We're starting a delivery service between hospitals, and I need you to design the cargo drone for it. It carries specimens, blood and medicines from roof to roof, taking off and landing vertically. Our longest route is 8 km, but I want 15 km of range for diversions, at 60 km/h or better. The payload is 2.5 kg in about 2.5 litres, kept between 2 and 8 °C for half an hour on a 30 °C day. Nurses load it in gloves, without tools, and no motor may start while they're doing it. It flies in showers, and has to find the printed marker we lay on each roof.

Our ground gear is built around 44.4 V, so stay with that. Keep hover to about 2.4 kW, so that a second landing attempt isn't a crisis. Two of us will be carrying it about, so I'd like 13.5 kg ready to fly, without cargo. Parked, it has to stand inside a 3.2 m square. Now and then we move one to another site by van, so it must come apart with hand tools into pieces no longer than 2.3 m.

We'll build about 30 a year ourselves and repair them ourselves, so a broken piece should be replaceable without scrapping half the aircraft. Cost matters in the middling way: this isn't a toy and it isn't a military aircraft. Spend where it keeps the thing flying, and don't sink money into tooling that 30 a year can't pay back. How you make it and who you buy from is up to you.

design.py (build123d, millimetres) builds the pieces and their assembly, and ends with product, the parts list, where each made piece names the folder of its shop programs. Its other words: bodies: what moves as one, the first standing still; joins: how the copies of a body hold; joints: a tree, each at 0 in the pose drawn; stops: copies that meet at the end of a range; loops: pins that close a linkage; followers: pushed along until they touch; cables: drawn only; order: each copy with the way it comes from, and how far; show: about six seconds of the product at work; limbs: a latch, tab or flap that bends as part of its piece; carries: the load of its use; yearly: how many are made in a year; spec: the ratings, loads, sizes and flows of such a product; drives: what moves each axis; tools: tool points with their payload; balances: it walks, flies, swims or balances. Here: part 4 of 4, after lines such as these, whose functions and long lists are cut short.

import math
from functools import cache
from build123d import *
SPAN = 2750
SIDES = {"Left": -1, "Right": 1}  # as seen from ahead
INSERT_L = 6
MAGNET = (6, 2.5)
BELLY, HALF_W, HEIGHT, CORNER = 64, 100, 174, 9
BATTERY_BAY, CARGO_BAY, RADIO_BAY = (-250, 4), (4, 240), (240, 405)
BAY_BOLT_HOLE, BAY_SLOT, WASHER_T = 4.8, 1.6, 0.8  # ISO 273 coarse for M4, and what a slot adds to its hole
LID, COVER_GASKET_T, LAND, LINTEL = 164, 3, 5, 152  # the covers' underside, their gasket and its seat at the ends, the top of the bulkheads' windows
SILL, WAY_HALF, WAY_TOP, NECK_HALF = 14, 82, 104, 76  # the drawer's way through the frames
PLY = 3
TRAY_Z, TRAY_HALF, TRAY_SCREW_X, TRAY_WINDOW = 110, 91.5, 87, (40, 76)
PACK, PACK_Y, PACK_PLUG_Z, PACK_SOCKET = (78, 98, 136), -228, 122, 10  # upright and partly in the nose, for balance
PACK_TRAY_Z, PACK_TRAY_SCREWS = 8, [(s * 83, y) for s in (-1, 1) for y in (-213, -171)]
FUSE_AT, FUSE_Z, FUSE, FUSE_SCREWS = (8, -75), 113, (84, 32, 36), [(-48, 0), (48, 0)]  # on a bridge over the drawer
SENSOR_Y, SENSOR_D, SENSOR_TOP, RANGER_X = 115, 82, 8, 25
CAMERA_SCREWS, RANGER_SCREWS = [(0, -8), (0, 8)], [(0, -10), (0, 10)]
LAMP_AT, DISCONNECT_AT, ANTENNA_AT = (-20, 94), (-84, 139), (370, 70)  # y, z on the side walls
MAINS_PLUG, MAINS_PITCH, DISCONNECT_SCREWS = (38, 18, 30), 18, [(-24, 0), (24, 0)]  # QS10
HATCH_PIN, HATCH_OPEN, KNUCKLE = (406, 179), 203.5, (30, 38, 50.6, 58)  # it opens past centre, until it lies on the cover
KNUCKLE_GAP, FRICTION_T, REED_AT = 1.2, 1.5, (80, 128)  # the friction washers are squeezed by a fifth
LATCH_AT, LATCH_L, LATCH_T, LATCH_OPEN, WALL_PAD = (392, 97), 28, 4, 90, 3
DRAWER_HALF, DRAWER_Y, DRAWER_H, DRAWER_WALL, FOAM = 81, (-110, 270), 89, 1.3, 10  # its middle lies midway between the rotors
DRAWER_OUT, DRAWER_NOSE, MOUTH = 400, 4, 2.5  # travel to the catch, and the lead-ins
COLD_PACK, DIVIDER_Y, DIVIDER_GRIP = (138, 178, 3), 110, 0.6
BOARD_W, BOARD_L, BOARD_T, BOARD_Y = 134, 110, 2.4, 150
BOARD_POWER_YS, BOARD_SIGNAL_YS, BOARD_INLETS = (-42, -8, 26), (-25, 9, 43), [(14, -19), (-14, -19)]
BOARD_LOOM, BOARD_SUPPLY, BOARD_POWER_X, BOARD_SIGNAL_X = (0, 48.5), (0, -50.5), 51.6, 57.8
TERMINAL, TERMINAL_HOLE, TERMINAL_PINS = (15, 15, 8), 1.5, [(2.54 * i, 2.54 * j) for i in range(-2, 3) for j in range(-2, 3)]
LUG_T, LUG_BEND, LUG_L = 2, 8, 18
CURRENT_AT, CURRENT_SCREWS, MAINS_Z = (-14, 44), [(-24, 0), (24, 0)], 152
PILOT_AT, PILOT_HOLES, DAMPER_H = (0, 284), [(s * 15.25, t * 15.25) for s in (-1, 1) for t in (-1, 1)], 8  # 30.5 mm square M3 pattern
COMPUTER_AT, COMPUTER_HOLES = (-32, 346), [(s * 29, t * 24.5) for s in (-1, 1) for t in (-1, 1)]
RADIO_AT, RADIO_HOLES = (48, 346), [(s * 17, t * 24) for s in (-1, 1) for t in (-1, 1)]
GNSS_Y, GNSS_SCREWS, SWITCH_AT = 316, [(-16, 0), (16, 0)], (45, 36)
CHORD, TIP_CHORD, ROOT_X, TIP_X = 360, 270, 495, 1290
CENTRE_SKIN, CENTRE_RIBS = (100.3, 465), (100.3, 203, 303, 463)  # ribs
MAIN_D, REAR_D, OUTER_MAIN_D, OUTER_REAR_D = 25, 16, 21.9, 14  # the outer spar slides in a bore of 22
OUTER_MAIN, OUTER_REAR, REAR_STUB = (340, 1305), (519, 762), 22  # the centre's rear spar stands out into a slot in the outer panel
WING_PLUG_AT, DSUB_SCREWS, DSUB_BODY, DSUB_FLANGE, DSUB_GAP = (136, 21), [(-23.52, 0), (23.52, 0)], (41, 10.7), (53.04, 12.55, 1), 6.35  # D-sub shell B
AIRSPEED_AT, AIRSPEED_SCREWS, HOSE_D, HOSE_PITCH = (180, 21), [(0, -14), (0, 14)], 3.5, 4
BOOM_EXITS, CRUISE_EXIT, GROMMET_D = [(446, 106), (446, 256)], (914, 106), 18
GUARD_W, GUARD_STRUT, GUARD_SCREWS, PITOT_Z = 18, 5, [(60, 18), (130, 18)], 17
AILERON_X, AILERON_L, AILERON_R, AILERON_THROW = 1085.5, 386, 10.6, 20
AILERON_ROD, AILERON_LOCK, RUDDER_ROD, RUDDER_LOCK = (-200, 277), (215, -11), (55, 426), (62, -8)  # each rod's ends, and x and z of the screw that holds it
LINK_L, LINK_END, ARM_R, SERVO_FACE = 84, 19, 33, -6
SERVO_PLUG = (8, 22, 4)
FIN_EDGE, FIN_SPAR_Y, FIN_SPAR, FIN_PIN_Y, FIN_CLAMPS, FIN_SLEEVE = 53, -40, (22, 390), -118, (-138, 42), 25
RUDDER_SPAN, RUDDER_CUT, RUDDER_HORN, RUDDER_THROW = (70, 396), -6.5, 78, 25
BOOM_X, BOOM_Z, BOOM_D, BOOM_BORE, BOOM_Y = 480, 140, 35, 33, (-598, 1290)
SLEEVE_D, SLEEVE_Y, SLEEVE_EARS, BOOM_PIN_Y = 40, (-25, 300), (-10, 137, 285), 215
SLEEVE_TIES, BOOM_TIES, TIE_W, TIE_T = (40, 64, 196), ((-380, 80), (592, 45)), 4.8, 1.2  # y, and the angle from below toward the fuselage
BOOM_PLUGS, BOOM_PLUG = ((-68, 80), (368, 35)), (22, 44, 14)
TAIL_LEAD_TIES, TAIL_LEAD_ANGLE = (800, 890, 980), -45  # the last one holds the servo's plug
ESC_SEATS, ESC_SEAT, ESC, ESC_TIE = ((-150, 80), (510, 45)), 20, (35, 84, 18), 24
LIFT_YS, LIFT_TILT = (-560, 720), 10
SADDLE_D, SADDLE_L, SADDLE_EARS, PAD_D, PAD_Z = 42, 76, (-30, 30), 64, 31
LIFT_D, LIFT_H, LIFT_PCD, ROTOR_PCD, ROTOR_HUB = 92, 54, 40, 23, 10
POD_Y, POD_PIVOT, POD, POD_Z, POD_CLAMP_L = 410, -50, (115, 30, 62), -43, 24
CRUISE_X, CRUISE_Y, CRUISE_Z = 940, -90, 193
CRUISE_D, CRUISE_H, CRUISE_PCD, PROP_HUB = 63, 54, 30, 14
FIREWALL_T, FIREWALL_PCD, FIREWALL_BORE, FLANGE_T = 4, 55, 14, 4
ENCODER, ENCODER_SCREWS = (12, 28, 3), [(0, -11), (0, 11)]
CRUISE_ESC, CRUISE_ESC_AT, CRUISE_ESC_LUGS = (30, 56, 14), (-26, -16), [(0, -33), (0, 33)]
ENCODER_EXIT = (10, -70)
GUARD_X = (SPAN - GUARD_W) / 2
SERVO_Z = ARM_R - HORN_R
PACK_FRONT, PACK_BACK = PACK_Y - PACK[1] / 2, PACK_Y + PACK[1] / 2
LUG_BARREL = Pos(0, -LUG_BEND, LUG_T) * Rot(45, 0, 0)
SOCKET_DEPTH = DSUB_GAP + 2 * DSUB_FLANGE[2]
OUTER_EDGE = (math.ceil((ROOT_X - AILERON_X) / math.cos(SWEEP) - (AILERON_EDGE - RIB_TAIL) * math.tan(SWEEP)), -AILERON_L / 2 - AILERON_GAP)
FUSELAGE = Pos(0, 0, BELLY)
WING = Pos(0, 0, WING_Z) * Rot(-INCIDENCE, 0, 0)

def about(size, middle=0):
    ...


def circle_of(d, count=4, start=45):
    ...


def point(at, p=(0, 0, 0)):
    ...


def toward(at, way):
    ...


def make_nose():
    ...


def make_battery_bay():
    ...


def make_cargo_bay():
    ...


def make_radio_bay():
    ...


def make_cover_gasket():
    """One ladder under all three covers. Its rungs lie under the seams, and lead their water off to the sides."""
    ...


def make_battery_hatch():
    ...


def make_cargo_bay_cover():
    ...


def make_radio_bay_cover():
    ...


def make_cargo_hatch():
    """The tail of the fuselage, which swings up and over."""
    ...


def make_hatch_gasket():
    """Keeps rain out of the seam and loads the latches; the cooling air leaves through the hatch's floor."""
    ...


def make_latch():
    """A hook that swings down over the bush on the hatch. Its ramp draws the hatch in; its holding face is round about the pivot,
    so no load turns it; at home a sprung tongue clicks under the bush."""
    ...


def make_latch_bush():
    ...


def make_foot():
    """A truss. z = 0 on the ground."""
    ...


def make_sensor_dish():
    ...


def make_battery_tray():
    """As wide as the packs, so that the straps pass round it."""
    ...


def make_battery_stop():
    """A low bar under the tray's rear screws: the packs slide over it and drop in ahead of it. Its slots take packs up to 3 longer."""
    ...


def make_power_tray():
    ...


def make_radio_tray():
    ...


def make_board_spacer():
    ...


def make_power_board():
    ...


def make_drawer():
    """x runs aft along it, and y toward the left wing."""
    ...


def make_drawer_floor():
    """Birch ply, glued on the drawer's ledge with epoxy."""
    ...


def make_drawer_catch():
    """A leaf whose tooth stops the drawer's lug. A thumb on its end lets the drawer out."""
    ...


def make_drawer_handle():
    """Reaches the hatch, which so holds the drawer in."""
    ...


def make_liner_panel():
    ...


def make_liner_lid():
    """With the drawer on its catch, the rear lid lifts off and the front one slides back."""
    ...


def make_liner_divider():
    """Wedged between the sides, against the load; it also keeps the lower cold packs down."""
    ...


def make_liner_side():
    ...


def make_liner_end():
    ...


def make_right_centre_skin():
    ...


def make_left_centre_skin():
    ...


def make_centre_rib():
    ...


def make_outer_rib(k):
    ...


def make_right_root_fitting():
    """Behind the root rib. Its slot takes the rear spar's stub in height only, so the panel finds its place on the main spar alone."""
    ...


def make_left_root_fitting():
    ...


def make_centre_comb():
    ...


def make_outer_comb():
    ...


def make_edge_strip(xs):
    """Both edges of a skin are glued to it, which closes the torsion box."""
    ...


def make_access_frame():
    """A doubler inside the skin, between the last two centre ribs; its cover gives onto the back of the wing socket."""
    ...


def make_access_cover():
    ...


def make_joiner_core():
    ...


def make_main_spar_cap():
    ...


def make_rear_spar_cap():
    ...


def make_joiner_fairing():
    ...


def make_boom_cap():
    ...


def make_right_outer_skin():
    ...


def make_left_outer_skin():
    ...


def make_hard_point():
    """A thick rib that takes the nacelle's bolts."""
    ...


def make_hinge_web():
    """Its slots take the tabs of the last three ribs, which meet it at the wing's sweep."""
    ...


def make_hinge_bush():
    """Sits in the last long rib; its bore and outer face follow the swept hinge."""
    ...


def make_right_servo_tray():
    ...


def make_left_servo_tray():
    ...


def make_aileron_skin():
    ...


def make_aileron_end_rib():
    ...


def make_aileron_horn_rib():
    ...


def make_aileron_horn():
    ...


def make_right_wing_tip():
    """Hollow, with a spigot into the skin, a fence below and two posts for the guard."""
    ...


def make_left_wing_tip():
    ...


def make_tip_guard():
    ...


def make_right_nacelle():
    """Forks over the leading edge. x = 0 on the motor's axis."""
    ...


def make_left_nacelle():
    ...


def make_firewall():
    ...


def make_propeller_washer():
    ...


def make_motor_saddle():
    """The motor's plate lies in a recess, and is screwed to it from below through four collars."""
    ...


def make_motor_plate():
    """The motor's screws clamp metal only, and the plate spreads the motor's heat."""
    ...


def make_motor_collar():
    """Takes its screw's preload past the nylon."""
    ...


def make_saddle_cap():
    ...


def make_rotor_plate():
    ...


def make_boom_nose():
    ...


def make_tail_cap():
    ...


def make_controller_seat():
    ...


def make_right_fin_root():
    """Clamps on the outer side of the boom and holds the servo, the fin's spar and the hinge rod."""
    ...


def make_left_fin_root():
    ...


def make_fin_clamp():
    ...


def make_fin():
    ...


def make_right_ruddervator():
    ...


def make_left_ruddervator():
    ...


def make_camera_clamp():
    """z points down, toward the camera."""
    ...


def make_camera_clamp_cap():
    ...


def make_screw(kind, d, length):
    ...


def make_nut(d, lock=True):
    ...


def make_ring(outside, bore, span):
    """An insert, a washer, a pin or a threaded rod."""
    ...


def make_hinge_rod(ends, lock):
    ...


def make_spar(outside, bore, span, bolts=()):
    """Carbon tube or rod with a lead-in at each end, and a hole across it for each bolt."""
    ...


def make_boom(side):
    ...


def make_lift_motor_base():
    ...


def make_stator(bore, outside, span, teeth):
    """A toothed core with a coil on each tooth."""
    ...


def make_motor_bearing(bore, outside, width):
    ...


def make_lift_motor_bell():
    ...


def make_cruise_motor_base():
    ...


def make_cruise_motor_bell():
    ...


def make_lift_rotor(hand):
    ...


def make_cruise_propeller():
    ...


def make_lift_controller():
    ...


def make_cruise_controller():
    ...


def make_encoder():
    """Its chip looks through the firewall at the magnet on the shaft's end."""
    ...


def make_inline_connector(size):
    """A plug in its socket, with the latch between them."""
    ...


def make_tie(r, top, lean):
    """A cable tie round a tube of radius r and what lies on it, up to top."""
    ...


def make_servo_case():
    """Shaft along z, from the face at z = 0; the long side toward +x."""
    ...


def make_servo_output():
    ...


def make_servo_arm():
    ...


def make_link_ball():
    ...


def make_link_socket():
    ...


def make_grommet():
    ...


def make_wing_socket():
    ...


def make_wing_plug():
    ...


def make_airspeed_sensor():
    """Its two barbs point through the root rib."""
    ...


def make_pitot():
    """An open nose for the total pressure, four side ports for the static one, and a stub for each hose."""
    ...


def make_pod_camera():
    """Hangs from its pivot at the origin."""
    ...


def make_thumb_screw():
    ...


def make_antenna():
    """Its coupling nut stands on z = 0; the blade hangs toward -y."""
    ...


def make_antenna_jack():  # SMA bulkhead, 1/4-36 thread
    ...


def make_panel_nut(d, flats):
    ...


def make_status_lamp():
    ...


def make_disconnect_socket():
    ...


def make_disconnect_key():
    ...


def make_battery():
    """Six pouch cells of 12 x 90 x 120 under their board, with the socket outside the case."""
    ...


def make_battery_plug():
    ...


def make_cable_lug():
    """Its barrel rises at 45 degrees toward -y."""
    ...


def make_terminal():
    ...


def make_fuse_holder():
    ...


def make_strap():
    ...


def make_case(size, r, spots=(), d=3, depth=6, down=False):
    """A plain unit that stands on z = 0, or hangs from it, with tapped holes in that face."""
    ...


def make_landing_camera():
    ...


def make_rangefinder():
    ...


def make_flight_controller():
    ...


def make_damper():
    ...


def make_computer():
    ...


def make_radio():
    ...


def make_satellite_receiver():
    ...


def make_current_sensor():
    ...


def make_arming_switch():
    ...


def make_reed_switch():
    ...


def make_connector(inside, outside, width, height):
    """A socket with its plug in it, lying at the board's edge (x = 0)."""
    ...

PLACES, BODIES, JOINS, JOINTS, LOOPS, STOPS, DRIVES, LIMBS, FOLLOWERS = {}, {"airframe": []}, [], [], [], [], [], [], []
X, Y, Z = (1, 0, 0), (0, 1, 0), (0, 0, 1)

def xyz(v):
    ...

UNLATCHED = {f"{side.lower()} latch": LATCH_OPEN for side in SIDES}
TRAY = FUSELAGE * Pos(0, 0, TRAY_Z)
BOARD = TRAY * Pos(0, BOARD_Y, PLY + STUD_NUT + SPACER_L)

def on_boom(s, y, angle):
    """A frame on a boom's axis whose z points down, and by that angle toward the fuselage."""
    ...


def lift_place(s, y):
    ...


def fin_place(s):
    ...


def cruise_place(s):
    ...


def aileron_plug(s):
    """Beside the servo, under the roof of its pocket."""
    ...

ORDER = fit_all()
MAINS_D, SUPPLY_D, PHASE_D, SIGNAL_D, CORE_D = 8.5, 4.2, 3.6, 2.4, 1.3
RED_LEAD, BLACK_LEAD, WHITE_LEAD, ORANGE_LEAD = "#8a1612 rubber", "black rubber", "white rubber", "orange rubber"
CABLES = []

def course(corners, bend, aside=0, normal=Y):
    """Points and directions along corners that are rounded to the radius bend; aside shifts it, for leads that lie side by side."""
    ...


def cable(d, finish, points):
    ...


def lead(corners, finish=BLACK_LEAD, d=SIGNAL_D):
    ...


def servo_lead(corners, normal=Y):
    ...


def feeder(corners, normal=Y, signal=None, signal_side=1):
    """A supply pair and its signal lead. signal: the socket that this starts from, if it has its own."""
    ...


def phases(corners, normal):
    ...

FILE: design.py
def wire_side(s):
    wing = lambda x, y, z: point(WING, (s * x, y, z))
    boom = lambda y, angle, r, u=0: point(on_boom(s, y, angle), (u, 0, r))
    socket = lambda k, x=BOARD_W / 2 + 10: point(BOARD, (s * x, BOARD_POWER_YS[k], BOARD_T + 4.4))
    signal = lambda k, x=BOARD_W / 2 + 3: point(BOARD, (s * x, BOARD_SIGNAL_YS[k], BOARD_T + 3))
    (front_y, front), (rear_y, rear) = ESC_SEATS
    (front_plug, _), (rear_plug, slant) = BOOM_PLUGS
    (x0, y0), (x1, y1) = BOOM_EXITS
    face, hug, eye, half = ESC_SEAT + 6, BOOM_D / 2 + 3.2, (BOOM_D + BOOM_PLUG[2]) / 2, BOOM_PLUG[1] / 2
    feeder([socket(0), socket(0, 100), wing(200, 110, 18), wing(x0 - 5, y0, 22), wing(x0 + 10, y0, -42), boom(30, front, 24), boom(0, front, 32), boom(-22, front, 32),
            boom(front_plug + half + 6, front, face), boom(front_plug + half, front, face)], signal=signal(0))
    feeder([boom(front_plug - half, front, face), boom(front_y + ESC[1] / 2, front, face)], toward(on_boom(s, 0, front), X))
    feeder([socket(2), socket(2, 100), wing(200, 184, 18), wing(340, 184, 20), wing(400, 186, 27), wing(x1 - 14, y1 - 22, 26), wing(x1 + 7.5, y1 + 13, -15), boom(300, 68, 41),
            boom(rear_plug - half - 16, slant, face), boom(rear_plug - half, slant, face)], signal=signal(2))
    feeder([boom(rear_plug + half, slant, eye), boom(POD_Y + 20, slant, eye), boom(452, rear, face), boom(rear_y - ESC[1] / 2, rear, face)], toward(on_boom(s, 0, slant), X), signal_side=s)
    for y, (tie_y, _), lift_y, angle, way in ((front_y, BOOM_TIES[0], LIFT_YS[0], front, -1), (rear_y, BOOM_TIES[1], LIFT_YS[1], rear, 1)):
        motor_at = lambda back: point(lift_place(s, lift_y), (0, -way * back, PAD_Z + 6.5))
        phases([boom(y + way * ESC[1] / 2, angle, face), boom(y + way * (ESC[1] / 2 + 14), angle, face), boom(tie_y - way * 14, angle, hug), boom(tie_y + way * 8, angle, hug),
                boom(lift_y - way * 100, 85, 29), boom(lift_y - way * 82, 130, 34), motor_at(62), motor_at(LIFT_D / 2)], toward(on_boom(s, y, angle), X))

    # the tail servo's lead: along the sleeve, through the rear connector, and on under the ties
    lead([signal(2) + Vector(0, 4, 0), signal(2, 84) + Vector(0, 4, 0), wing(120, 192, 30), wing(215, 160, 31), wing(340, 128, 31), wing(x0 + 2, y0 + 14, 31), wing(x0 + 5, y0 + 3, 12), wing(x0 + 5, y0 + 3, -6),
          boom(124, 56, 36), boom(152, 45, 30), boom(180, 45, 21.8), boom(300, 40, 22.4), boom(rear_plug - half - 16, slant - 18, eye), boom(rear_plug - half, slant - 18, eye)], ORANGE_LEAD)
    tail, plug_y, on = TAIL_LEAD_ANGLE, TAIL_LEAD_TIES[-1], (BOOM_D + SERVO_PLUG[2]) / 2
    lead([boom(rear_plug + half, slant - 12, 30), boom(POD_Y + 20, slant - 12, 30), boom(455, rear - 50, 20), boom(rear_y + ESC[1] / 2, rear - 50, 20), boom(580, rear - 32, 20), boom(604, rear - 32, 20),
          boom(635, -15, 21), boom(672, tail, 23), boom(768, tail, 23), boom(785, tail, on), boom(plug_y - SERVO_PLUG[1] / 2, tail, on)], ORANGE_LEAD)
    fin = lambda x, y, z: point(fin_place(s), (s * x, y, z))
    lead_y, lead_z, case = -LINK_L + 8, SERVO_Z + 4.5, RUDDER_HORN + SERVO_FACE - 35
    servo_lead([boom(plug_y + SERVO_PLUG[1] / 2, tail, on), boom(plug_y + 24, tail, on), fin(22, -165, -22), fin(case - 6.5, lead_y, -22), fin(case - 6.5, lead_y, lead_z), fin(case, lead_y, lead_z)],
               toward(on_boom(s, 0, tail), X))

    (lane, level), (x, y) = WING_PLUG_AT, CRUISE_EXIT
    feeder([socket(1), socket(1, 100), wing(200, lane + 4, level), wing(ROOT_X - SOCKET_DEPTH - 12, lane + 4, level)], signal=signal(1))
    plug = ROOT_X + 12
    feeder([wing(plug, lane - 8, level), wing(560, lane - 8, level), wing(820, y + 8, 19), wing(x - 22, y + 4, 20), wing(x - 2, y, 20), wing(x + 4, y, -22), wing(CRUISE_X - 12, 56, -23),
            wing(CRUISE_X, 26, -24), wing(CRUISE_X, CRUISE_ESC_AT[0] + CRUISE_ESC[1] / 2, -24)])
    nose = lambda back, down: point(cruise_place(s), (0, -down, -back))
    esc_front, (exit_x, exit_y) = CRUISE_ESC_AT[0] - CRUISE_ESC[1] / 2, ENCODER_EXIT
    phases([wing(CRUISE_X, esc_front, -24), nose(16, CRUISE_D / 2 + 3), nose(-1.5, CRUISE_D / 2 + 3)], X)
    lead([nose(FIREWALL_T + ENCODER[2], -4), nose(19, -4), wing(CRUISE_X + exit_x, exit_y, -1), wing(CRUISE_X + exit_x, exit_y, -24), wing(CRUISE_X + exit_x, esc_front, -24)])
    servo = lambda x, y, z=SERVO_PLUG[2] / 2: point(aileron_plug(s), (s * x, y, z))
    lead([wing(plug, lane + 6, level), wing(560, lane + 6, level), wing(CRUISE_X + 20, 146, 16), servo(-24, 20), servo(0, 20), servo(0, SERVO_PLUG[1] / 2)], ORANGE_LEAD)
    servo_lead([servo(-1, -SERVO_PLUG[1] / 2), servo(-1, -18), servo(-1, -18, -10), servo(-1, -4, -10), servo(5.5, 0, -8)], X)
    if s < 0:
        sensor_y, sensor_z = AIRSPEED_AT
        lead([wing(ROOT_X, sensor_y - 5, sensor_z), wing(plug + 12, sensor_y - 5, sensor_z), wing(plug + 12, lane + 14, level), wing(plug, lane + 14, level)], WHITE_LEAD)
        hoses = [wing(ROOT_X + 8, sensor_y + 2, sensor_z), wing(560, sensor_y + 2, sensor_z), wing(CRUISE_X, 156, 21), wing(1100, 130, 21), wing(1326, 118, 17), wing(1326, 42, PITOT_Z), wing(GUARD_X, 42, PITOT_Z), wing(GUARD_X, 25, PITOT_Z)]
        for t in (-1, 1):  # total and static pressure
            cable(HOSE_D, "clear", course(hoses, 3.3 * HOSE_D, t * HOSE_PITCH / 2, toward(WING, Z)))
    else:  # video and supply of the pod camera
        pod = lambda y, z: Vector(BOOM_X + 26, POD_Y + y, BOOM_Z + POD_PIVOT + z)
        radio = lambda x, y, z: point(TRAY, (RADIO_AT[0] + x, RADIO_AT[1] + y, PLY + z))
        way = [wing(104, 194, 24), wing(340, 194, 22), wing(392, 198, 27), wing(x1 - 24, y1 - 22, 25), wing(x1 - 4, y1 + 2, 0), wing(x1 - 2, y1 + 14, -16),
               boom(320, 40, 40), boom(355, 0, 38), pod(-25, 5), pod(0, 5), pod(0, POD_Z + POD[2] / 2 - 0.5)]
        lead([radio(8, -29, 8), radio(8, -60, 8), radio(14, -110, 28), radio(20, -150, 28), *way])
        for k, finish in ((1, BLACK_LEAD), (2, RED_LEAD)):
            beside = Vector(-1.1, 1.1, 1.1) * (3 - 2 * k)
            lead([signal(2) + Vector(0, 1 + 1.4 * k, 0), signal(2, 82) + Vector(0, 1 + 1.4 * k, 0), *(corner + beside for corner in way)], finish, CORE_D)


def wire_fuselage():
    at = lambda x, y, z: point(FUSELAGE, (x, y, z))
    plug_y, plug_z, top = PACK_BACK + PACK_SOCKET + MAINS_PLUG[2], PACK_TRAY_Z + PLY + PACK_PLUG_Z, TRAY_Z + PLY
    inner, outer = (PACK[0] - MAINS_PITCH) / 2, (PACK[0] + MAINS_PITCH) / 2
    (key_y, key_z), (fuse_x, fuse_y), (minus, plus) = DISCONNECT_AT, FUSE_AT, BOARD_INLETS
    board = lambda x, y, z=0: point(BOARD, (x, y, BOARD_T + z))
    barrel = lambda inlet, length: point(BOARD * Pos(*inlet, BOARD_T + TERMINAL[2]) * LUG_BARREL, (0, 0, length))
    into = lambda inlet: [barrel(inlet, (MAINS_Z + BELLY - barrel(inlet, 0).Z) * math.sqrt(2)), barrel(inlet, LUG_L)]
    lead([at(outer, plug_y, plug_z), at(outer, key_y - MAINS_PITCH / 2, key_z), at(HALF_W - 20, key_y - MAINS_PITCH / 2, key_z)], RED_LEAD, MAINS_D)
    lead([at(HALF_W - 20, fuse_y, key_z), at(fuse_x + FUSE[0] / 2, fuse_y, key_z)], RED_LEAD, MAINS_D)
    lead([at(fuse_x - FUSE[0] / 2, fuse_y, key_z), at(-64, fuse_y, key_z), at(-64, -34, key_z), at(plus[0], 10, 147), at(plus[0], 32, MAINS_Z), *into(plus)], RED_LEAD, MAINS_D)
    lead([at(inner, plug_y, plug_z), at(inner, plug_y + 29, plug_z), at(-inner, plug_y + 29, plug_z), at(-inner, plug_y, plug_z)], BLACK_LEAD, MAINS_D)
    lead([at(-outer, plug_y, plug_z), at(-outer, -120, plug_z), at(-outer, -90, 124), at(-outer, -46, 124), at(minus[0], -10, 138), at(minus[0], 36, MAINS_Z), *into(minus)], BLACK_LEAD, MAINS_D)

    high = LINTEL - 2.5  # over the main spar, under the bulkheads' lintels
    pilot = lambda x, y, z=9: at(PILOT_AT[0] + x, PILOT_AT[1] + y, top + DAMPER_H + z)
    computer = lambda x, y, z=8: at(COMPUTER_AT[0] + x, COMPUTER_AT[1] + y, top + z)
    radio = lambda x, y, z=8: at(RADIO_AT[0] + x, RADIO_AT[1] + y, top + z)
    lead([board(*BOARD_LOOM, 10), board(*BOARD_LOOM, 26), pilot(-24, -10, 26), pilot(-24, -10)], WHITE_LEAD, 4.5)
    for x, end, side in ((-4, computer(-20, -29), -30), (4, radio(-4, -29), 30)):
        start = (BOARD_SUPPLY[0] + x, BOARD_SUPPLY[1])
        lead([board(*start, 10), board(*start, 36), board(0.2 * side, -10, 36), board(side, 30, 26), at(side * 1.3, 250, 146), end - Vector(0, 22, 0), end], RED_LEAD)
    lead([at(CURRENT_AT[0] - 15, CURRENT_AT[1], top + 20), at(-46, CURRENT_AT[1], top + 20), at(-46, CURRENT_AT[1], high), at(-46, 230, high), pilot(-24, 2, 28), pilot(-24, 2)], WHITE_LEAD)
    lead([at(REED_AT[0], RADIO_BAY[1] - 16, REED_AT[1]), at(REED_AT[0], 300, REED_AT[1]), pilot(42, 15, 5), pilot(28, 15, 5)])
    lead([pilot(24, 12), pilot(24, 12, 22), at(0, GNSS_Y, 143), at(0, GNSS_Y, HEIGHT)])
    lead([pilot(28, 4, 4), pilot(40, 4, 4), radio(-12, -42), radio(-12, -29)], WHITE_LEAD)
    lead([pilot(-28, 10, 4), pilot(-40, 10, 4), computer(-8, -38), computer(-8, -29)], WHITE_LEAD)
    lead([computer(44, 0), radio(-22, 0)], WHITE_LEAD)
    lead([at(*SWITCH_AT, HEIGHT - 16), at(*SWITCH_AT, high), at(SWITCH_AT[0], 240, high), pilot(24, -13, 28), pilot(24, -13)])
    for s in SIDES.values():
        gap, (lamp_y, lamp_z), (jack_y, jack_z) = s * (TRAY_HALF + 3.6), LAMP_AT, ANTENNA_AT
        lead([at(s * 89, lamp_y, lamp_z + 4), at(s * 89, lamp_y, 128), at(s * 66, lamp_y + 10, 146), at(s * 64, 50, high), at(s * 64, 240, high), pilot(s * 24, -4, 26), pilot(s * 24, -4)])
        lead([at(gap, jack_y, jack_z + 12), at(gap, jack_y, 142), at(RADIO_AT[0] + s * 8, jack_y, 142), radio(s * 8, jack_y - RADIO_AT[1], 18)])
        start, end = (at(-12, SENSOR_Y, 4.5), computer(-34, -29)) if s < 0 else (at(RANGER_X + 8, SENSOR_Y, 4.5), pilot(28, -10, 4))
        beside = s * (WAY_HALF + 11)
        lead([start, at(beside, SENSOR_Y, 5), at(gap, SENSOR_Y, 60), at(gap, 168, 80), at(gap, 168, 112), at(s * 86, 168, 146), at(s * 70, 200, 146), at(s * 68, 250, 142),
              *([end - Vector(0, 22, 0)] if s < 0 else [end + Vector(22, 0, 0)]), end])


for each_side in SIDES.values():
    wire_side(each_side)
wire_fuselage()


def copies(piece, shape):
    return [at * shape for at in PLACES[piece]]


if __name__ == "__main__":
    assembly = Compound(children=[
        *copies("Nose", make_nose()),  # Nose
        *copies("Battery bay", make_battery_bay()),  # Battery bay
        *copies("Cargo bay", make_cargo_bay()),  # Cargo bay
        *copies("Radio bay", make_radio_bay()),  # Radio bay
        *copies("Cargo hatch", make_cargo_hatch()),  # Cargo hatch
        *copies("Battery hatch", make_battery_hatch()),  # Battery hatch
        *copies("Cargo bay cover", make_cargo_bay_cover()),  # Cargo bay cover
        *copies("Radio bay cover", make_radio_bay_cover()),  # Radio bay cover
        *copies("Drawer", make_drawer()),  # Drawer
        *copies("Drawer floor", make_drawer_floor()),  # Drawer floor
        *copies("Drawer handle", make_drawer_handle()),  # Drawer handle
        *copies("Drawer catch", make_drawer_catch()),  # Drawer catch
        *copies("Foot", make_foot()),  # Foot
        *copies("Sensor dish", make_sensor_dish()),  # Sensor dish
        *copies("Latch", make_latch()),  # Latch
        *copies("Latch bush", make_latch_bush()),  # Latch bush
        *copies("Hatch gasket", make_hatch_gasket()),  # Hatch gasket
        *copies("Cover gasket", make_cover_gasket()),  # Cover gasket
        *copies("Liner panel", make_liner_panel()),  # Liner panel
        *copies("Liner lid", make_liner_lid()),  # Liner lid
        *copies("Liner side", make_liner_side()),  # Liner side
        *copies("Liner end", make_liner_end()),  # Liner end
        *copies("Liner divider", make_liner_divider()),  # Liner divider
        *copies("Battery tray", make_battery_tray()),  # Battery tray
        *copies("Battery stop", make_battery_stop()),  # Battery stop
        *copies("Power tray", make_power_tray()),  # Power tray
        *copies("Radio tray", make_radio_tray()),  # Radio tray
        *copies("Board spacer", make_board_spacer()),  # Board spacer
        *copies("Power board", make_power_board()),  # Power board
        *copies("Centre rib", make_centre_rib()),  # Centre rib
        *copies("Centre comb", make_centre_comb()),  # Centre comb
        *copies("Centre edge strip", make_edge_strip(about(CENTRE_SKIN[1] - CENTRE_SKIN[0]))),  # Centre edge strip
        *copies("Left centre skin", make_left_centre_skin()),  # Left centre skin
        *copies("Right centre skin", make_right_centre_skin()),  # Right centre skin
        *copies("Access frame", make_access_frame()),  # Access frame
        *copies("Access cover", make_access_cover()),  # Access cover
        *copies("Joiner core", make_joiner_core()),  # Joiner core
        *copies("Main spar cap", make_main_spar_cap()),  # Main spar cap
        *copies("Rear spar cap", make_rear_spar_cap()),  # Rear spar cap
        *copies("Joiner fairing", make_joiner_fairing()),  # Joiner fairing
        *copies("Boom cap", make_boom_cap()),  # Boom cap
        *copies("Outer rib A", make_outer_rib(0)),  # Outer rib A
        *copies("Outer rib B", make_outer_rib(1)),  # Outer rib B
        *copies("Outer rib C", make_outer_rib(2)),  # Outer rib C
        *copies("Outer rib D", make_outer_rib(3)),  # Outer rib D
        *copies("Outer rib E", make_outer_rib(4)),  # Outer rib E
        *copies("Outer rib F", make_outer_rib(5)),  # Outer rib F
        *copies("Outer rib G", make_outer_rib(6)),  # Outer rib G
        *copies("Outer comb", make_outer_comb()),  # Outer comb
        *copies("Outer edge strip", make_edge_strip(about(OUTER_EDGE[1] - OUTER_EDGE[0]))),  # Outer edge strip
        *copies("Left root fitting", make_left_root_fitting()),  # Left root fitting
        *copies("Right root fitting", make_right_root_fitting()),  # Right root fitting
        *copies("Hard point", make_hard_point()),  # Hard point
        *copies("Hinge bush", make_hinge_bush()),  # Hinge bush
        *copies("Hinge web", make_hinge_web()),  # Hinge web
        *copies("Left outer skin", make_left_outer_skin()),  # Left outer skin
        *copies("Right outer skin", make_right_outer_skin()),  # Right outer skin
        *copies("Left servo tray", make_left_servo_tray()),  # Left servo tray
        *copies("Right servo tray", make_right_servo_tray()),  # Right servo tray
        *copies("Left wing tip", make_left_wing_tip()),  # Left wing tip
        *copies("Right wing tip", make_right_wing_tip()),  # Right wing tip
        *copies("Left nacelle", make_left_nacelle()),  # Left nacelle
        *copies("Right nacelle", make_right_nacelle()),  # Right nacelle
        *copies("Left fin root", make_left_fin_root()),  # Left fin root
        *copies("Right fin root", make_right_fin_root()),  # Right fin root
        *copies("Left ruddervator", make_left_ruddervator()),  # Left ruddervator
        *copies("Right ruddervator", make_right_ruddervator()),  # Right ruddervator
        *copies("Aileron skin", make_aileron_skin()),  # Aileron skin
        *copies("Aileron edge strip", make_edge_strip(about(AILERON_L))),  # Aileron edge strip
        *copies("Aileron end rib", make_aileron_end_rib()),  # Aileron end rib
        *copies("Aileron horn rib", make_aileron_horn_rib()),  # Aileron horn rib
        *copies("Aileron horn", make_aileron_horn()),  # Aileron horn
        *copies("Tip guard", make_tip_guard()),  # Tip guard
        *copies("Firewall", make_firewall()),  # Firewall
        *copies("Propeller washer", make_propeller_washer()),  # Propeller washer
        *copies("Motor saddle", make_motor_saddle()),  # Motor saddle
        *copies("Motor plate", make_motor_plate()),  # Motor plate
        *copies("Motor collar", make_motor_collar()),  # Motor collar
        *copies("Saddle cap", make_saddle_cap()),  # Saddle cap
        *copies("Rotor plate", make_rotor_plate()),  # Rotor plate
        *copies("Boom nose", make_boom_nose()),  # Boom nose
        *copies("Tail cap", make_tail_cap()),  # Tail cap
        *copies("Controller seat", make_controller_seat()),  # Controller seat
        *copies("Fin", make_fin()),  # Fin
        *copies("Fin clamp", make_fin_clamp()),  # Fin clamp
        *copies("Camera clamp", make_camera_clamp()),  # Camera clamp
        *copies("Camera clamp cap", make_camera_clamp_cap()),  # Camera clamp cap
        *copies("Main spar", make_spar(MAIN_D, 22, about(2 * ROOT_X), (-BOOM_X, BOOM_X))),  # Main spar
        *copies("Rear spar", make_spar(REAR_D, 14, about(2 * (ROOT_X + REAR_STUB)))),  # Rear spar
        *copies("Outer spar", make_spar(OUTER_MAIN_D, 19.9, OUTER_MAIN, (BOOM_X, CRUISE_X))),  # Outer spar
        *copies("Outer rear spar", make_spar(OUTER_REAR_D, 12, OUTER_REAR)),  # Outer rear spar
        *copies("Left boom", make_boom(-1)),  # Left boom
        *copies("Right boom", make_boom(1)),  # Right boom
        *copies("Fin spar", make_spar(10, 8, FIN_SPAR)),  # Fin spar
        *copies("Aileron rod", make_hinge_rod(AILERON_ROD, AILERON_LOCK)),  # Aileron rod
        *copies("Ruddervator rod", make_hinge_rod(RUDDER_ROD, RUDDER_LOCK)),  # Ruddervator rod
        *copies("Lift motor base", make_lift_motor_base()),  # Lift motor base
        *copies("Lift motor stator", make_stator(30, 81, (14, 42), 24)),  # Lift motor stator
        *copies("Lift motor bearing", make_motor_bearing(12, 24, 6)),  # Lift motor bearing
        *copies("Lift motor bell", make_lift_motor_bell()),  # Lift motor bell
        *copies("Anticlockwise rotor", make_lift_rotor(1)),  # Anticlockwise rotor
        *copies("Clockwise rotor", make_lift_rotor(-1)),  # Clockwise rotor
        *copies("Lift controller", make_lift_controller()),  # Lift controller
        *copies("Cruise motor base", make_cruise_motor_base()),  # Cruise motor base
        *copies("Cruise motor stator", make_stator(20, 53, (10, 42), 12)),  # Cruise motor stator
        *copies("Cruise motor bearing", make_motor_bearing(8, 16, 5)),  # Cruise motor bearing
        *copies("Cruise motor bell", make_cruise_motor_bell()),  # Cruise motor bell
        *copies("Cruise propeller", make_cruise_propeller()),  # Cruise propeller
        *copies("Cruise controller", make_cruise_controller()),  # Cruise controller
        *copies("Encoder", make_encoder()),  # Encoder
        *copies("Encoder magnet", make_ring(MAGNET[0], 0, (0, MAGNET[1]))),  # Encoder magnet
        *copies("Servo case", make_servo_case()),  # Servo case
        *copies("Servo output", make_servo_output()),  # Servo output
        *copies("Servo arm", make_servo_arm()),  # Servo arm
        *copies("Link ball", make_link_ball()),  # Link ball
        *copies("Link socket", make_link_socket()),  # Link socket
        *copies("Pushrod", make_ring(2, 0, (20 - LINK_L, 0))),  # Pushrod
        *copies("Battery", make_battery()),  # Battery
        *copies("Battery plug", make_battery_plug()),  # Battery plug
        *copies("Battery strap", make_strap()),  # Battery strap
        *copies("Disconnect socket", make_disconnect_socket()),  # Disconnect socket
        *copies("Disconnect key", make_disconnect_key()),  # Disconnect key
        *copies("Main fuse", make_fuse_holder()),  # Main fuse
        *copies("Current sensor", make_current_sensor()),  # Current sensor
        *copies("Battery terminal", make_terminal()),  # Battery terminal
        *copies("Cable lug", make_cable_lug()),  # Cable lug
        *copies("Power connector", make_connector(16, 10, 15.5, 8.4)),  # Power connector
        *copies("Signal connector", make_connector(12.5, 3, 15, 6)),  # Signal connector
        *copies("Loom connector", make_case((47.5, 6.4, 10), 0.3)),  # Loom connector
        *copies("Supply connector", make_case((17.5, 6.4, 10), 0.3)),  # Supply connector
        *copies("Boom connector", make_inline_connector(BOOM_PLUG)),  # Boom connector
        *copies("Servo connector", make_inline_connector(SERVO_PLUG)),  # Servo connector
        *copies("Wing socket", make_wing_socket()),  # Wing socket
        *copies("Wing plug", make_wing_plug()),  # Wing plug
        *copies("Flight controller", make_flight_controller()),  # Flight controller
        *copies("Damper", make_damper()),  # Damper
        *copies("Computer", make_computer()),  # Computer
        *copies("Radio", make_radio()),  # Radio
        *copies("Satellite receiver", make_satellite_receiver()),  # Satellite receiver
        *copies("Landing camera", make_landing_camera()),  # Landing camera
        *copies("Rangefinder", make_rangefinder()),  # Rangefinder
        *copies("Pod camera", make_pod_camera()),  # Pod camera
        *copies("Thumb screw", make_thumb_screw()),  # Thumb screw
        *copies("Pitot tube", make_pitot()),  # Pitot tube
        *copies("Airspeed sensor", make_airspeed_sensor()),  # Airspeed sensor
        *copies("Antenna", make_antenna()),  # Antenna
        *copies("Antenna jack", make_antenna_jack()),  # Antenna jack
        *copies("Jack nut", make_panel_nut(6.3, 9)),  # Jack nut
        *copies("Status lamp", make_status_lamp()),  # Status lamp
        *copies("Panel nut", make_panel_nut(8, 10)),  # Panel nut
        *copies("Arming switch", make_arming_switch()),  # Arming switch
        *copies("Reed switch", make_reed_switch()),  # Reed switch
        *copies("Hatch magnet", make_ring(MAGNET[0], 0, (0, MAGNET[1]))),  # Hatch magnet
        *copies("Cold pack", make_case(COLD_PACK, 4)),  # Cold pack
        *copies("Temperature logger", make_case((44, 10, 56), 2)),  # Temperature logger
        *copies("Controller tie", make_tie(BOOM_D / 2, ESC_SEAT + ESC[2], 0)),  # Controller tie
        *copies("Boom tie", make_tie(BOOM_D / 2, BOOM_D / 2 + 8, 17)),  # Boom tie
        *copies("Sleeve tie", make_tie(SLEEVE_D / 2, SLEEVE_D / 2 + 7, 20)),  # Sleeve tie
        *copies("Connector tie", make_tie(BOOM_D / 2, BOOM_D / 2 + BOOM_PLUG[2], 13)),  # Connector tie
        *copies("Lead tie", make_tie(BOOM_D / 2, BOOM_D / 2 + SERVO_PLUG[2], 38)),  # Lead tie
        *copies("Grommet", make_grommet()),  # Grommet
        *copies("Fin pin", make_ring(3, 0, (0, 20))),  # Fin pin
        *copies("Wave washer", make_ring(12, 6.4, (0, 0.5))),  # Wave washer
        *copies("Friction washer", make_ring(8, 3.2, (0, FRICTION_T))),  # Friction washer
        *copies("Washer M4", make_ring(9, 4.3, (0, WASHER_T))),  # Washer M4
        *copies("Insert M3", make_ring(4, 3, (-INSERT_L, 0))),  # Insert M3
        *copies("Insert M4", make_ring(5, 4, (-INSERT_L, 0))),  # Insert M4
        *copies("Nut M2", make_nut(2, lock=False)),  # Nut M2
        *copies("Nut M3", make_nut(3, lock=False)),  # Nut M3

        *copies("Lock nut M2", make_nut(2)),  # Lock nut M2
        *copies("Lock nut M3", make_nut(3)),  # Lock nut M3
        *copies("Lock nut M4", make_nut(4)),  # Lock nut M4
        *copies("Lock nut M5", make_nut(5)),  # Lock nut M5
        *copies("Lock nut M8", make_nut(8)),  # Lock nut M8
        *copies("Button screw M3x20", make_screw("ISO7380", 3, 20)),  # Button screw M3x20
        *copies("Button screw M3x6", make_screw("ISO7380", 3, 6)),  # Button screw M3x6
        *copies("Button screw M3x8", make_screw("ISO7380", 3, 8)),  # Button screw M3x8
        *copies("Button screw M4x10", make_screw("ISO7380", 4, 10)),  # Button screw M4x10
        *copies("Button screw M4x12", make_screw("ISO7380", 4, 12)),  # Button screw M4x12
        *copies("Button screw M4x16", make_screw("ISO7380", 4, 16)),  # Button screw M4x16
        *copies("Button screw M6x8", make_screw("ISO7380", 6, 8)),  # Button screw M6x8
        *copies("Cap screw M2x14", make_screw("ISO4762", 2, 14)),  # Cap screw M2x14
        *copies("Cap screw M2x25", make_screw("ISO4762", 2, 25)),  # Cap screw M2x25
        *copies("Cap screw M2x6", make_screw("ISO4762", 2, 6)),  # Cap screw M2x6
        *copies("Cap screw M3x10", make_screw("ISO4762", 3, 10)),  # Cap screw M3x10
        *copies("Cap screw M3x12", make_screw("ISO4762", 3, 12)),  # Cap screw M3x12
        *copies("Cap screw M3x16", make_screw("ISO4762", 3, 16)),  # Cap screw M3x16
        *copies("Cap screw M3x35", make_screw("ISO4762", 3, 35)),  # Cap screw M3x35
        *copies("Cap screw M3x8", make_screw("ISO4762", 3, 8)),  # Cap screw M3x8
        *copies("Cap screw M4x10", make_screw("ISO4762", 4, 10)),  # Cap screw M4x10
        *copies("Cap screw M4x40", make_screw("ISO4762", 4, 40)),  # Cap screw M4x40
        *copies("Cap screw M4x55", make_screw("ISO4762", 4, 55)),  # Cap screw M4x55
        *copies("Tapping screw 2.2x6.5", make_screw("TAPPING", 2.2, 6.5)),  # Tapping screw 2.2x6.5
        *copies("Tapping screw 2.2x9.5", make_screw("TAPPING", 2.2, 9.5)),  # Tapping screw 2.2x9.5
        *copies("Tapping screw 2.9x13", make_screw("TAPPING", 2.9, 13)),  # Tapping screw 2.9x13
        *copies("Tapping screw 2.9x9.5", make_screw("TAPPING", 2.9, 9.5)),  # Tapping screw 2.9x9.5
        *copies("Tapping screw 3.5x13", make_screw("TAPPING", 3.5, 13)),  # Tapping screw 3.5x13
        *copies("Tapping screw 3.5x16", make_screw("TAPPING", 3.5, 16)),  # Tapping screw 3.5x16
        *copies("Tapping screw 3.5x19", make_screw("TAPPING", 3.5, 19)),  # Tapping screw 3.5x19
    ])

ORANGE, WHITE, BLACK, LINER, BIRCH = "#f4701f plastic", "white plastic", "black plastic", "light grey foam", "maple"
ORANGE_PAINT, WHITE_PAINT, ANODISED, CARBON = "#f4661a paint", "white paint", "#26282c paint", "#2b292d plastic"
ALUMINIUM = "aluminium 6061-T6"
LIFT_MOTOR = "brushless outrunner motor 8120, 120 rpm/V, 44 V 1800 W, 2400 W for a minute"  # 620 g in all
CRUISE_MOTOR = "brushless outrunner motor 5325, 170 rpm/V, 44 V 1000 W, 1600 W for a minute"  # 500 g in all
SERVO = "wing servo 7.4 V 2 N m, metal gears 300:1, ball-raced output"
PITCH = {2: 0.4, 3: 0.5, 4: 0.7, 5: 0.8, 6: 1, 6.3: 0.706, 8: 1.25}


def made(folder, material, finish):
    return {"folder": folder, "material": material, "finish": finish}


def unit(name, grams, finish, threads=None):
    return {"bought": name, "grams": grams, "finish": finish, **({"threads": threads} if threads else {})}


def carbon(stock, grams):
    return {**unit(f"carbon fibre {stock}", grams, CARBON), "material": "carbon fibre"}


def tapped(d, spots, start, end, male=False, pitch=None):
    return [{"male": male, "d": d, "pitch": pitch or PITCH[d], "from": [u, v, start], "to": [u, v, end]} for u, v in spots]


def rotors(turns):
    return {f"{end} {side.lower()} rotor": hand * 360 * turns for side, s in SIDES.items() for end, hand in (("front", s), ("rear", -s))}


def cruise(turns, roll, pitch):
    return {**{f"{side.lower()} propeller": 360 * turns for side in SIDES}, **{f"{side.lower()} aileron servo": s * roll for side, s in SIDES.items()},
            **{f"{side.lower()} ruddervator servo": pitch for side in SIDES}}


product = {
    "name": "Medical delivery drone",
    "yearly": 30,
    "pieces": {
        "Nose": made("nose", "PA12", ORANGE),
        "Battery bay": made("battery_bay", "PA12", ORANGE),
        "Cargo bay": made("cargo_bay", "PA12", ORANGE),
        "Radio bay": made("radio_bay", "PA12", ORANGE),
        "Cargo hatch": made("cargo_hatch", "PA12", ORANGE),
        "Battery hatch": made("battery_hatch", "PA12", ORANGE),
        "Cargo bay cover": made("cargo_bay_cover", "PA12", ORANGE),
        "Radio bay cover": made("radio_bay_cover", "PA12", ORANGE),
        "Drawer": made("drawer", "ASA", "white plastic"),
        "Drawer floor": made("drawer_floor", "plywood", BIRCH),
        "Drawer handle": made("drawer_handle", "ASA", "white plastic"),
        "Drawer catch": made("drawer_catch", "PA12", BLACK),
        "Foot": made("foot", "PA12", ORANGE),
        "Sensor dish": made("sensor_dish", "PA12", BLACK),
        "Latch": made("latch", "PA12", ORANGE),
        "Latch bush": made("latch_bush", ALUMINIUM, "aluminium"),
        "Hatch gasket": made("hatch_gasket", "foam", "black foam"),
        "Cover gasket": made("cover_gasket", "foam", "black foam"),
        "Liner panel": made("liner_panel", "foam", LINER),
        "Liner lid": made("liner_lid", "foam", LINER),
        "Liner side": made("liner_side", "foam", LINER),
        "Liner end": made("liner_end", "foam", LINER),
        "Liner divider": made("liner_divider", "foam", LINER),
        "Battery tray": made("battery_tray", "plywood", BIRCH),
        "Battery stop": made("battery_stop", "PA12", BLACK),
        "Power tray": made("power_tray", "plywood", BIRCH),
        "Radio tray": made("radio_tray", "plywood", BIRCH),
        "Board spacer": made("board_spacer", "acetal (POM)", "white plastic"),
        "Power board": made("power_board", "FR4", "green plastic"),
        "Centre rib": made("centre_rib", "plywood", BIRCH),
        "Centre comb": made("centre_comb", "plywood", BIRCH),
        "Centre edge strip": made("centre_edge_strip", "spruce", "spruce"),
        "Left centre skin": made("left_centre_skin", "plywood", ORANGE_PAINT),
        "Right centre skin": made("right_centre_skin", "plywood", ORANGE_PAINT),
        "Access frame": made("access_frame", "plywood", BIRCH),
        "Access cover": made("access_cover", "plywood", ORANGE_PAINT),
        "Joiner core": made("joiner_core", "PA12", ORANGE),
        "Main spar cap": made("main_spar_cap", "PA12", ORANGE),
        "Rear spar cap": made("rear_spar_cap", "PA12", ORANGE),
        "Joiner fairing": made("joiner_fairing", "PA12", ORANGE),
        "Boom cap": made("boom_cap", "PA12", ORANGE),
        "Outer rib A": made("outer_rib_a", "plywood", BIRCH),
        "Outer rib B": made("outer_rib_b", "plywood", BIRCH),
        "Outer rib C": made("outer_rib_c", "plywood", BIRCH),
        "Outer rib D": made("outer_rib_d", "plywood", BIRCH),
        "Outer rib E": made("outer_rib_e", "plywood", BIRCH),
        "Outer rib F": made("outer_rib_f", "plywood", BIRCH),
        "Outer rib G": made("outer_rib_g", "plywood", BIRCH),
        "Outer comb": made("outer_comb", "plywood", BIRCH),
        "Outer edge strip": made("outer_edge_strip", "spruce", "spruce"),
        "Left root fitting": made("left_root_fitting", "PA12", WHITE),
        "Right root fitting": made("right_root_fitting", "PA12", WHITE),
        "Hard point": made("hard_point", "PA12", WHITE),
        "Hinge bush": made("hinge_bush", "PA12", WHITE),
        "Hinge web": made("hinge_web", "plywood", WHITE_PAINT),
        "Left outer skin": made("left_outer_skin", "plywood", WHITE_PAINT),
        "Right outer skin": made("right_outer_skin", "plywood", WHITE_PAINT),
        "Left servo tray": made("left_servo_tray", "PA12", WHITE),
        "Right servo tray": made("right_servo_tray", "PA12", WHITE),
        "Left wing tip": made("left_wing_tip", "PA12", WHITE),
        "Right wing tip": made("right_wing_tip", "PA12", WHITE),
        "Left nacelle": made("left_nacelle", "PA12", ORANGE),
        "Right nacelle": made("right_nacelle", "PA12", ORANGE),
        "Left fin root": made("left_fin_root", "PA12", ORANGE),
        "Right fin root": made("right_fin_root", "PA12", ORANGE),
        "Left ruddervator": made("left_ruddervator", "PA12", ORANGE),
        "Right ruddervator": made("right_ruddervator", "PA12", ORANGE),
        "Aileron skin": made("aileron_skin", "plywood", ORANGE_PAINT),
        "Aileron edge strip": made("aileron_edge_strip", "spruce", "spruce"),
        "Aileron end rib": made("aileron_end_rib", "PA12", ORANGE),
        "Aileron horn rib": made("aileron_horn_rib", "PA12", ORANGE),
        "Aileron horn": made("aileron_horn", "PA12", WHITE),
        "Tip guard": made("tip_guard", "PA12", ORANGE),
        "Firewall": made("firewall", ALUMINIUM, "aluminium"),
        "Propeller washer": made("propeller_washer", ALUMINIUM, "black anodised aluminium"),
        "Motor saddle": made("motor_saddle", "PA12", ORANGE),
        "Motor plate": made("motor_plate", ALUMINIUM, "black anodised aluminium"),
        "Motor collar": made("motor_collar", ALUMINIUM, "aluminium"),
        "Saddle cap": made("saddle_cap", "PA12", ORANGE),
        "Rotor plate": made("rotor_plate", ALUMINIUM, "black anodised aluminium"),
        "Boom nose": made("boom_nose", "PA12", ORANGE),
        "Tail cap": made("tail_cap", "PA12", ORANGE),
        "Controller seat": made("controller_seat", "PA12", BLACK),
        "Fin": made("fin", "PA12", ORANGE),
        "Fin clamp": made("fin_clamp", "PA12", ORANGE),
        "Camera clamp": made("camera_clamp", "PA12", BLACK),
        "Camera clamp cap": made("camera_clamp_cap", "PA12", BLACK),
        "Main spar": carbon("tube 25 x 22 x 990", 170),
        "Rear spar": carbon("tube 16 x 14 x 1034", 75),
        "Outer spar": carbon("ground telescoping tube 21.9 x 19.9 x 965", 98),
        "Outer rear spar": carbon("tube 14 x 12 x 243", 15.5),
        "Left boom": carbon("tube 35 x 33 x 1888", 312),
        "Right boom": carbon("tube 35 x 33 x 1888", 312),
        "Fin spar": carbon("tube 10 x 8 x 368", 16),
        "Aileron rod": carbon("rod 4 x 477, with a groove filed in it", 9),
        "Ruddervator rod": carbon("rod 4 x 371, with a groove filed in it", 7),
        "Lift motor base": unit(LIFT_MOTOR, 88, ANODISED, tapped(4, circle_of(LIFT_PCD), 0, 7.5)),
        "Lift motor stator": unit(LIFT_MOTOR, 320, "copper"),
        "Lift motor bearing": unit(LIFT_MOTOR, 11, "steel"),
        "Lift motor bell": unit(LIFT_MOTOR, 190, ANODISED, tapped(3, circle_of(ROTOR_PCD), LIFT_H, LIFT_H - 9)),
        "Anticlockwise rotor": unit("carbon propeller 28 x 9.2 inch CCW", 80, CARBON),
        "Clockwise rotor": unit("carbon propeller 28 x 9.2 inch CW", 80, CARBON),
        "Lift controller": unit("brushless speed controller 12S 60 A, 80 A peak, sealed", 75, ANODISED),
        "Cruise motor base": unit(CRUISE_MOTOR, 52, ANODISED, tapped(4, circle_of(CRUISE_PCD), 0, 7.5)),
        "Cruise motor stator": unit(CRUISE_MOTOR, 255, "copper"),
        "Cruise motor bearing": unit(CRUISE_MOTOR, 4, "steel"),
        "Cruise motor bell": unit(CRUISE_MOTOR, 185, ANODISED, tapped(8, [(0, 0)], 84, 66, male=True)),
        "Cruise propeller": unit("glass-filled nylon propeller 20 x 8 inch", 90, "#b9b2a8 plastic"),
        "Cruise controller": unit("field-oriented speed controller 12S 60 A with current limit, encoder input and propeller parking, sealed", 55, ANODISED),
        "Encoder": unit("absolute magnetic encoder 5 V 0.1 W, 12 bit, potted", 2, BLACK),
        "Encoder magnet": unit("diametrically magnetised disc 6 x 2.5", 0.5, "steel"),
        "Servo case": unit(SERVO, 34, BLACK),
        "Servo output": unit(SERVO, 4, "steel", tapped(3, [(0, 0)], 6, -0.5)),
        "Servo arm": unit("servo arm 25T, 33 mm, glass-filled nylon", 2, WHITE),
        "Link ball": unit("ball link M2", 0.8, "brass"),
        "Link socket": unit("ball link M2", 0.5, BLACK, [{"male": False, "d": 2, "pitch": 0.4, "from": [LINK_END, 0, 3.5], "to": [7, 0, 3.5]}]),
        "Pushrod": {"bought": "ROD M2x64"},
        "Battery": unit("lithium-polymer battery pack 6S, 22.2 V 14 Ah 350 A, with thermistor and a protection board that only warns in flight", 1850, "#2c3340 plastic"),
        "Battery plug": {**unit("QS10 plug in a nylon housing, 180 A, 300 A peak", 30, BLACK), "material": "PA6"},
        "Battery strap": {**unit("hook-and-loop battery strap 20 x 650", 10, "black fabric"), "material": "fabric"},
        "Disconnect socket": unit("QS10 panel socket, 180 A, 300 A peak", 32, BLACK),
        "Disconnect key": unit("QS10 anti-spark loop key, main switch 180 A, 300 A peak", 34, "dark grey plastic"),
        "Main fuse": unit("MEGA fuse 300 A 70 V in a covered holder", 70, BLACK),
        "Current sensor": unit("Hall current sensor 300 A, 5 V", 25, "blue plastic"),
        "Battery terminal": unit("tinned brass board terminal M6, 25 pins, 300 A", 13, "tin", tapped(6, [(0, 0)], TERMINAL[2], 0.5)),
        "Cable lug": unit("tinned copper cable lug 16 mm2, M6, 45 degrees", 8, "tin"),
        "Power connector": unit("XT60PW socket with its plug, 60 A", 9, "yellow plastic"),
        "Signal connector": unit("JST XA 5-way latching socket with its plug, 3 A", 1.5, WHITE),
        "Loom connector": unit("JST XA 18-way latching socket with its plug, 3 A", 4, WHITE),
        "Supply connector": unit("JST XA 6-way latching socket with its plug, 3 A", 1.5, WHITE),
        "Boom connector": unit("sealed latching in-line socket with its plug, 2 x 60 A and 4 signal pins", 18, BLACK),
        "Servo connector": unit("3-way latching in-line socket with its plug, 3 A", 1, BLACK),
        "Wing socket": unit("D-sub 9W4 blind-mate socket with float bushes, 4 x 40 A", 14, "steel"),
        "Wing plug": unit("D-sub 9W4 blind-mate plug, 4 x 40 A", 14, "steel"),
        "Flight controller": unit("flight controller 5 V 2 W with two supply inputs, inertial unit, barometer and sounder, 12 outputs, conformally coated", 30, "#24407a plastic"),
        "Damper": unit("anti-vibration mount M3, 8 x 8", 1.5, "black rubber", tapped(3, [(0, 0)], DAMPER_H, DAMPER_H - 5.5) + tapped(3, [(0, 0)], 0, -8, male=True)),
        "Computer": unit("marker-reading computer 5 V 7 W in a finned case", 95, "aluminium", tapped(3, COMPUTER_HOLES, 0, 6)),
        "Radio": unit("control and video radio 2.4 GHz 12 V 6 W", 70, ANODISED, tapped(3, RADIO_HOLES, 0, 6)),
        "Satellite receiver": unit("GNSS receiver with compass 5 V 0.5 W", 32, BLACK, tapped(3, GNSS_SCREWS, 0, 6)),
        "Landing camera": unit("USB camera module 5 V 1 W", 18, BLACK, tapped(2, CAMERA_SCREWS, 0, -6)),
        "Rangefinder": unit("laser rangefinder module 5 V 0.4 W", 5, BLACK, tapped(2, RANGER_SCREWS, 0, -6)),
        "Pod camera": unit("action camera 12 V 4 W in a rubber case", 150, BLACK),
        "Thumb screw": unit("long camera-mount thumb screw M5", 12, BLACK, tapped(5, [(0, 0)], 0, -24, male=True)),
        "Pitot tube": unit("pitot-static tube 6 x 115", 8, "dark grey paint"),
        "Airspeed sensor": unit("differential pressure airspeed sensor 5 to 9 V 0.1 W", 5, BLACK),
        "Antenna": unit("blade antenna 2.4 GHz, SMA", 28, "#23242c plastic", tapped(6.3, [(0, 0)], 0, 7)),
        "Antenna jack": unit("right-angle SMA bulkhead jack", 5, "brass", tapped(6.3, [(0, 0)], 8.5, -WALL_PAD, male=True)),
        "Jack nut": unit("SMA panel nut", 1, "brass", tapped(6.3, [(0, 0)], 0, 2.5)),
        "Status lamp": unit("LED panel lamp M8, 5 V", 3, WHITE, tapped(8, [(0, 0)], 0, -14, True, 0.75)),
        "Panel nut": unit("panel nut M8 x 0.75", 1, "steel", tapped(8, [(0, 0)], 0, 2.5, pitch=0.75)),
        "Arming switch": unit("panel arming button M8", 3, "red plastic", tapped(8, [(0, 0)], 0, -16, True, 0.75)),
        "Reed switch": unit("reed switch in a threaded barrel M8", 2, BLACK, tapped(8, [(0, 0)], 0, -16, True, 0.75)),
        "Hatch magnet": unit("disc magnet 6 x 2.5", 0.5, "steel"),
        "Cold pack": unit("flat phase-change cold pack 4 C, 70 ml, 11 kJ", 62, "light blue plastic"),
        "Temperature logger": unit("wireless temperature logger with its own coin cell", 18, WHITE),
        "Controller tie": unit("cable tie 4.8 x 250", 1.5, BLACK),
        "Boom tie": unit("cable tie 4.8 x 200", 1.2, BLACK),
        "Sleeve tie": unit("cable tie 4.8 x 200", 1.2, BLACK),
        "Connector tie": unit("cable tie 4.8 x 200", 1.2, BLACK),
        "Lead tie": unit("cable tie 4.8 x 200", 1.2, BLACK),
        "Grommet": {**unit("rubber grommet for an 18 mm hole", 0.6, "black rubber"), "material": "rubber EPDM"},
        "Fin pin": {"bought": "ISO2338 3x20"},
        "Wave washer": unit("light wave spring washer 6.4 x 12 x 0.15, 1.2 free, 20 N at 0.5", 0.1, "steel"),
        "Friction washer": {**unit("rubber washer 3.2 x 8 x 1.5", 0.1, "black rubber"), "material": "rubber EPDM"},
        "Washer M4": {"bought": "ISO7089 M4"},
        "Insert M3": {"bought": "INSERT M3x6"},
        "Insert M4": {"bought": "INSERT M4x6"},
        "Nut M2": {"bought": "ISO4032 M2"},
        "Nut M3": {"bought": "ISO4032 M3"},
        "Lock nut M2": {"bought": "ISO10511 M2"},
        "Lock nut M3": {"bought": "ISO10511 M3"},
        "Lock nut M4": {"bought": "ISO10511 M4"},
        "Lock nut M5": {"bought": "ISO7040 M5"},
        "Lock nut M8": {"bought": "ISO7040 M8"},
        "Button screw M3x20": {"bought": "ISO7380 M3x20"},
        "Button screw M3x6": {"bought": "ISO7380 M3x6"},
        "Button screw M3x8": {"bought": "ISO7380 M3x8"},
        "Button screw M4x10": {"bought": "ISO7380 M4x10"},
        "Button screw M4x12": {"bought": "ISO7380 M4x12"},
        "Button screw M4x16": {"bought": "ISO7380 M4x16"},
        "Button screw M6x8": {"bought": "ISO7380 M6x8"},
        "Cap screw M2x14": {"bought": "ISO4762 M2x14"},
        "Cap screw M2x25": {"bought": "ISO4762 M2x25"},
        "Cap screw M2x6": {"bought": "ISO4762 M2x6"},
        "Cap screw M3x10": {"bought": "ISO4762 M3x10"},
        "Cap screw M3x12": {"bought": "ISO4762 M3x12"},
        "Cap screw M3x16": {"bought": "ISO4762 M3x16"},
        "Cap screw M3x35": {"bought": "ISO4762 M3x35"},
        "Cap screw M3x8": {"bought": "ISO4762 M3x8"},
        "Cap screw M4x10": {"bought": "ISO4762 M4x10"},
        "Cap screw M4x40": {"bought": "ISO4762 M4x40"},
        "Cap screw M4x55": {"bought": "ISO4762 M4x55"},
        "Tapping screw 2.2x6.5": {"bought": "TAPPING 2.2x6.5"},
        "Tapping screw 2.2x9.5": {"bought": "TAPPING 2.2x9.5"},
        "Tapping screw 2.9x13": {"bought": "TAPPING 2.9x13"},
        "Tapping screw 2.9x9.5": {"bought": "TAPPING 2.9x9.5"},
        "Tapping screw 3.5x13": {"bought": "TAPPING 3.5x13"},
        "Tapping screw 3.5x16": {"bought": "TAPPING 3.5x16"},
        "Tapping screw 3.5x19": {"bought": "TAPPING 3.5x19"},
    },
    "bodies": BODIES,
    "joins": JOINS,
    "joints": JOINTS,
    "stops": STOPS,
    "limbs": LIMBS,
    "followers": FOLLOWERS,
    "loops": LOOPS,
    "drives": DRIVES,
    "tools": [{"on": "Drawer-1", "at": xyz(point(FUSELAGE, (0, sum(DRAWER_Y) / 2, SILL + DRAWER_H / 2))), "payload_kg": 2.5}],
    "balances": True,
    "carries": [{"on": ["Drawer-1"], "newtons": 25}],
    "cables": CABLES,
    "order": ORDER,
    "show": [
        {"move": UNLATCHED, "seconds": 0.3},
        {"move": {"cargo hatch": HATCH_OPEN}, "seconds": 0.5},
        {"move": {"drawer": DRAWER_OUT}, "seconds": 0.6},
        {"move": {"drawer": 0}, "seconds": 0.6},
        {"move": {"cargo hatch": 0}, "seconds": 0.5},
        {"move": {"left latch": 0, "right latch": 0}, "seconds": 0.3},
        {"move": rotors(3), "seconds": 1.4, "steady": True},
        {"move": {**rotors(5), **cruise(2, 24, 30)}, "seconds": 1, "steady": True},
        {"move": cruise(5, -24, -30), "seconds": 1, "steady": True},
        {"move": cruise(7, 0, 0), "seconds": 0.6, "steady": True},
    ],
    # As built it takes off at 18.8 kg: each rotor lifts 46 N at about 3300 rpm and 85 N at 4500; watts is the power in hover.
    # The centre of gravity lies at y = 66 empty and 68 loaded: the front rotors lift 51%, and it is 12% of the mean chord ahead of the neutral point at about 107.
    "spec": {"size": [SPAN, None, None], "grams": 13500, "volts": 44.4, "watts": 2400},
}
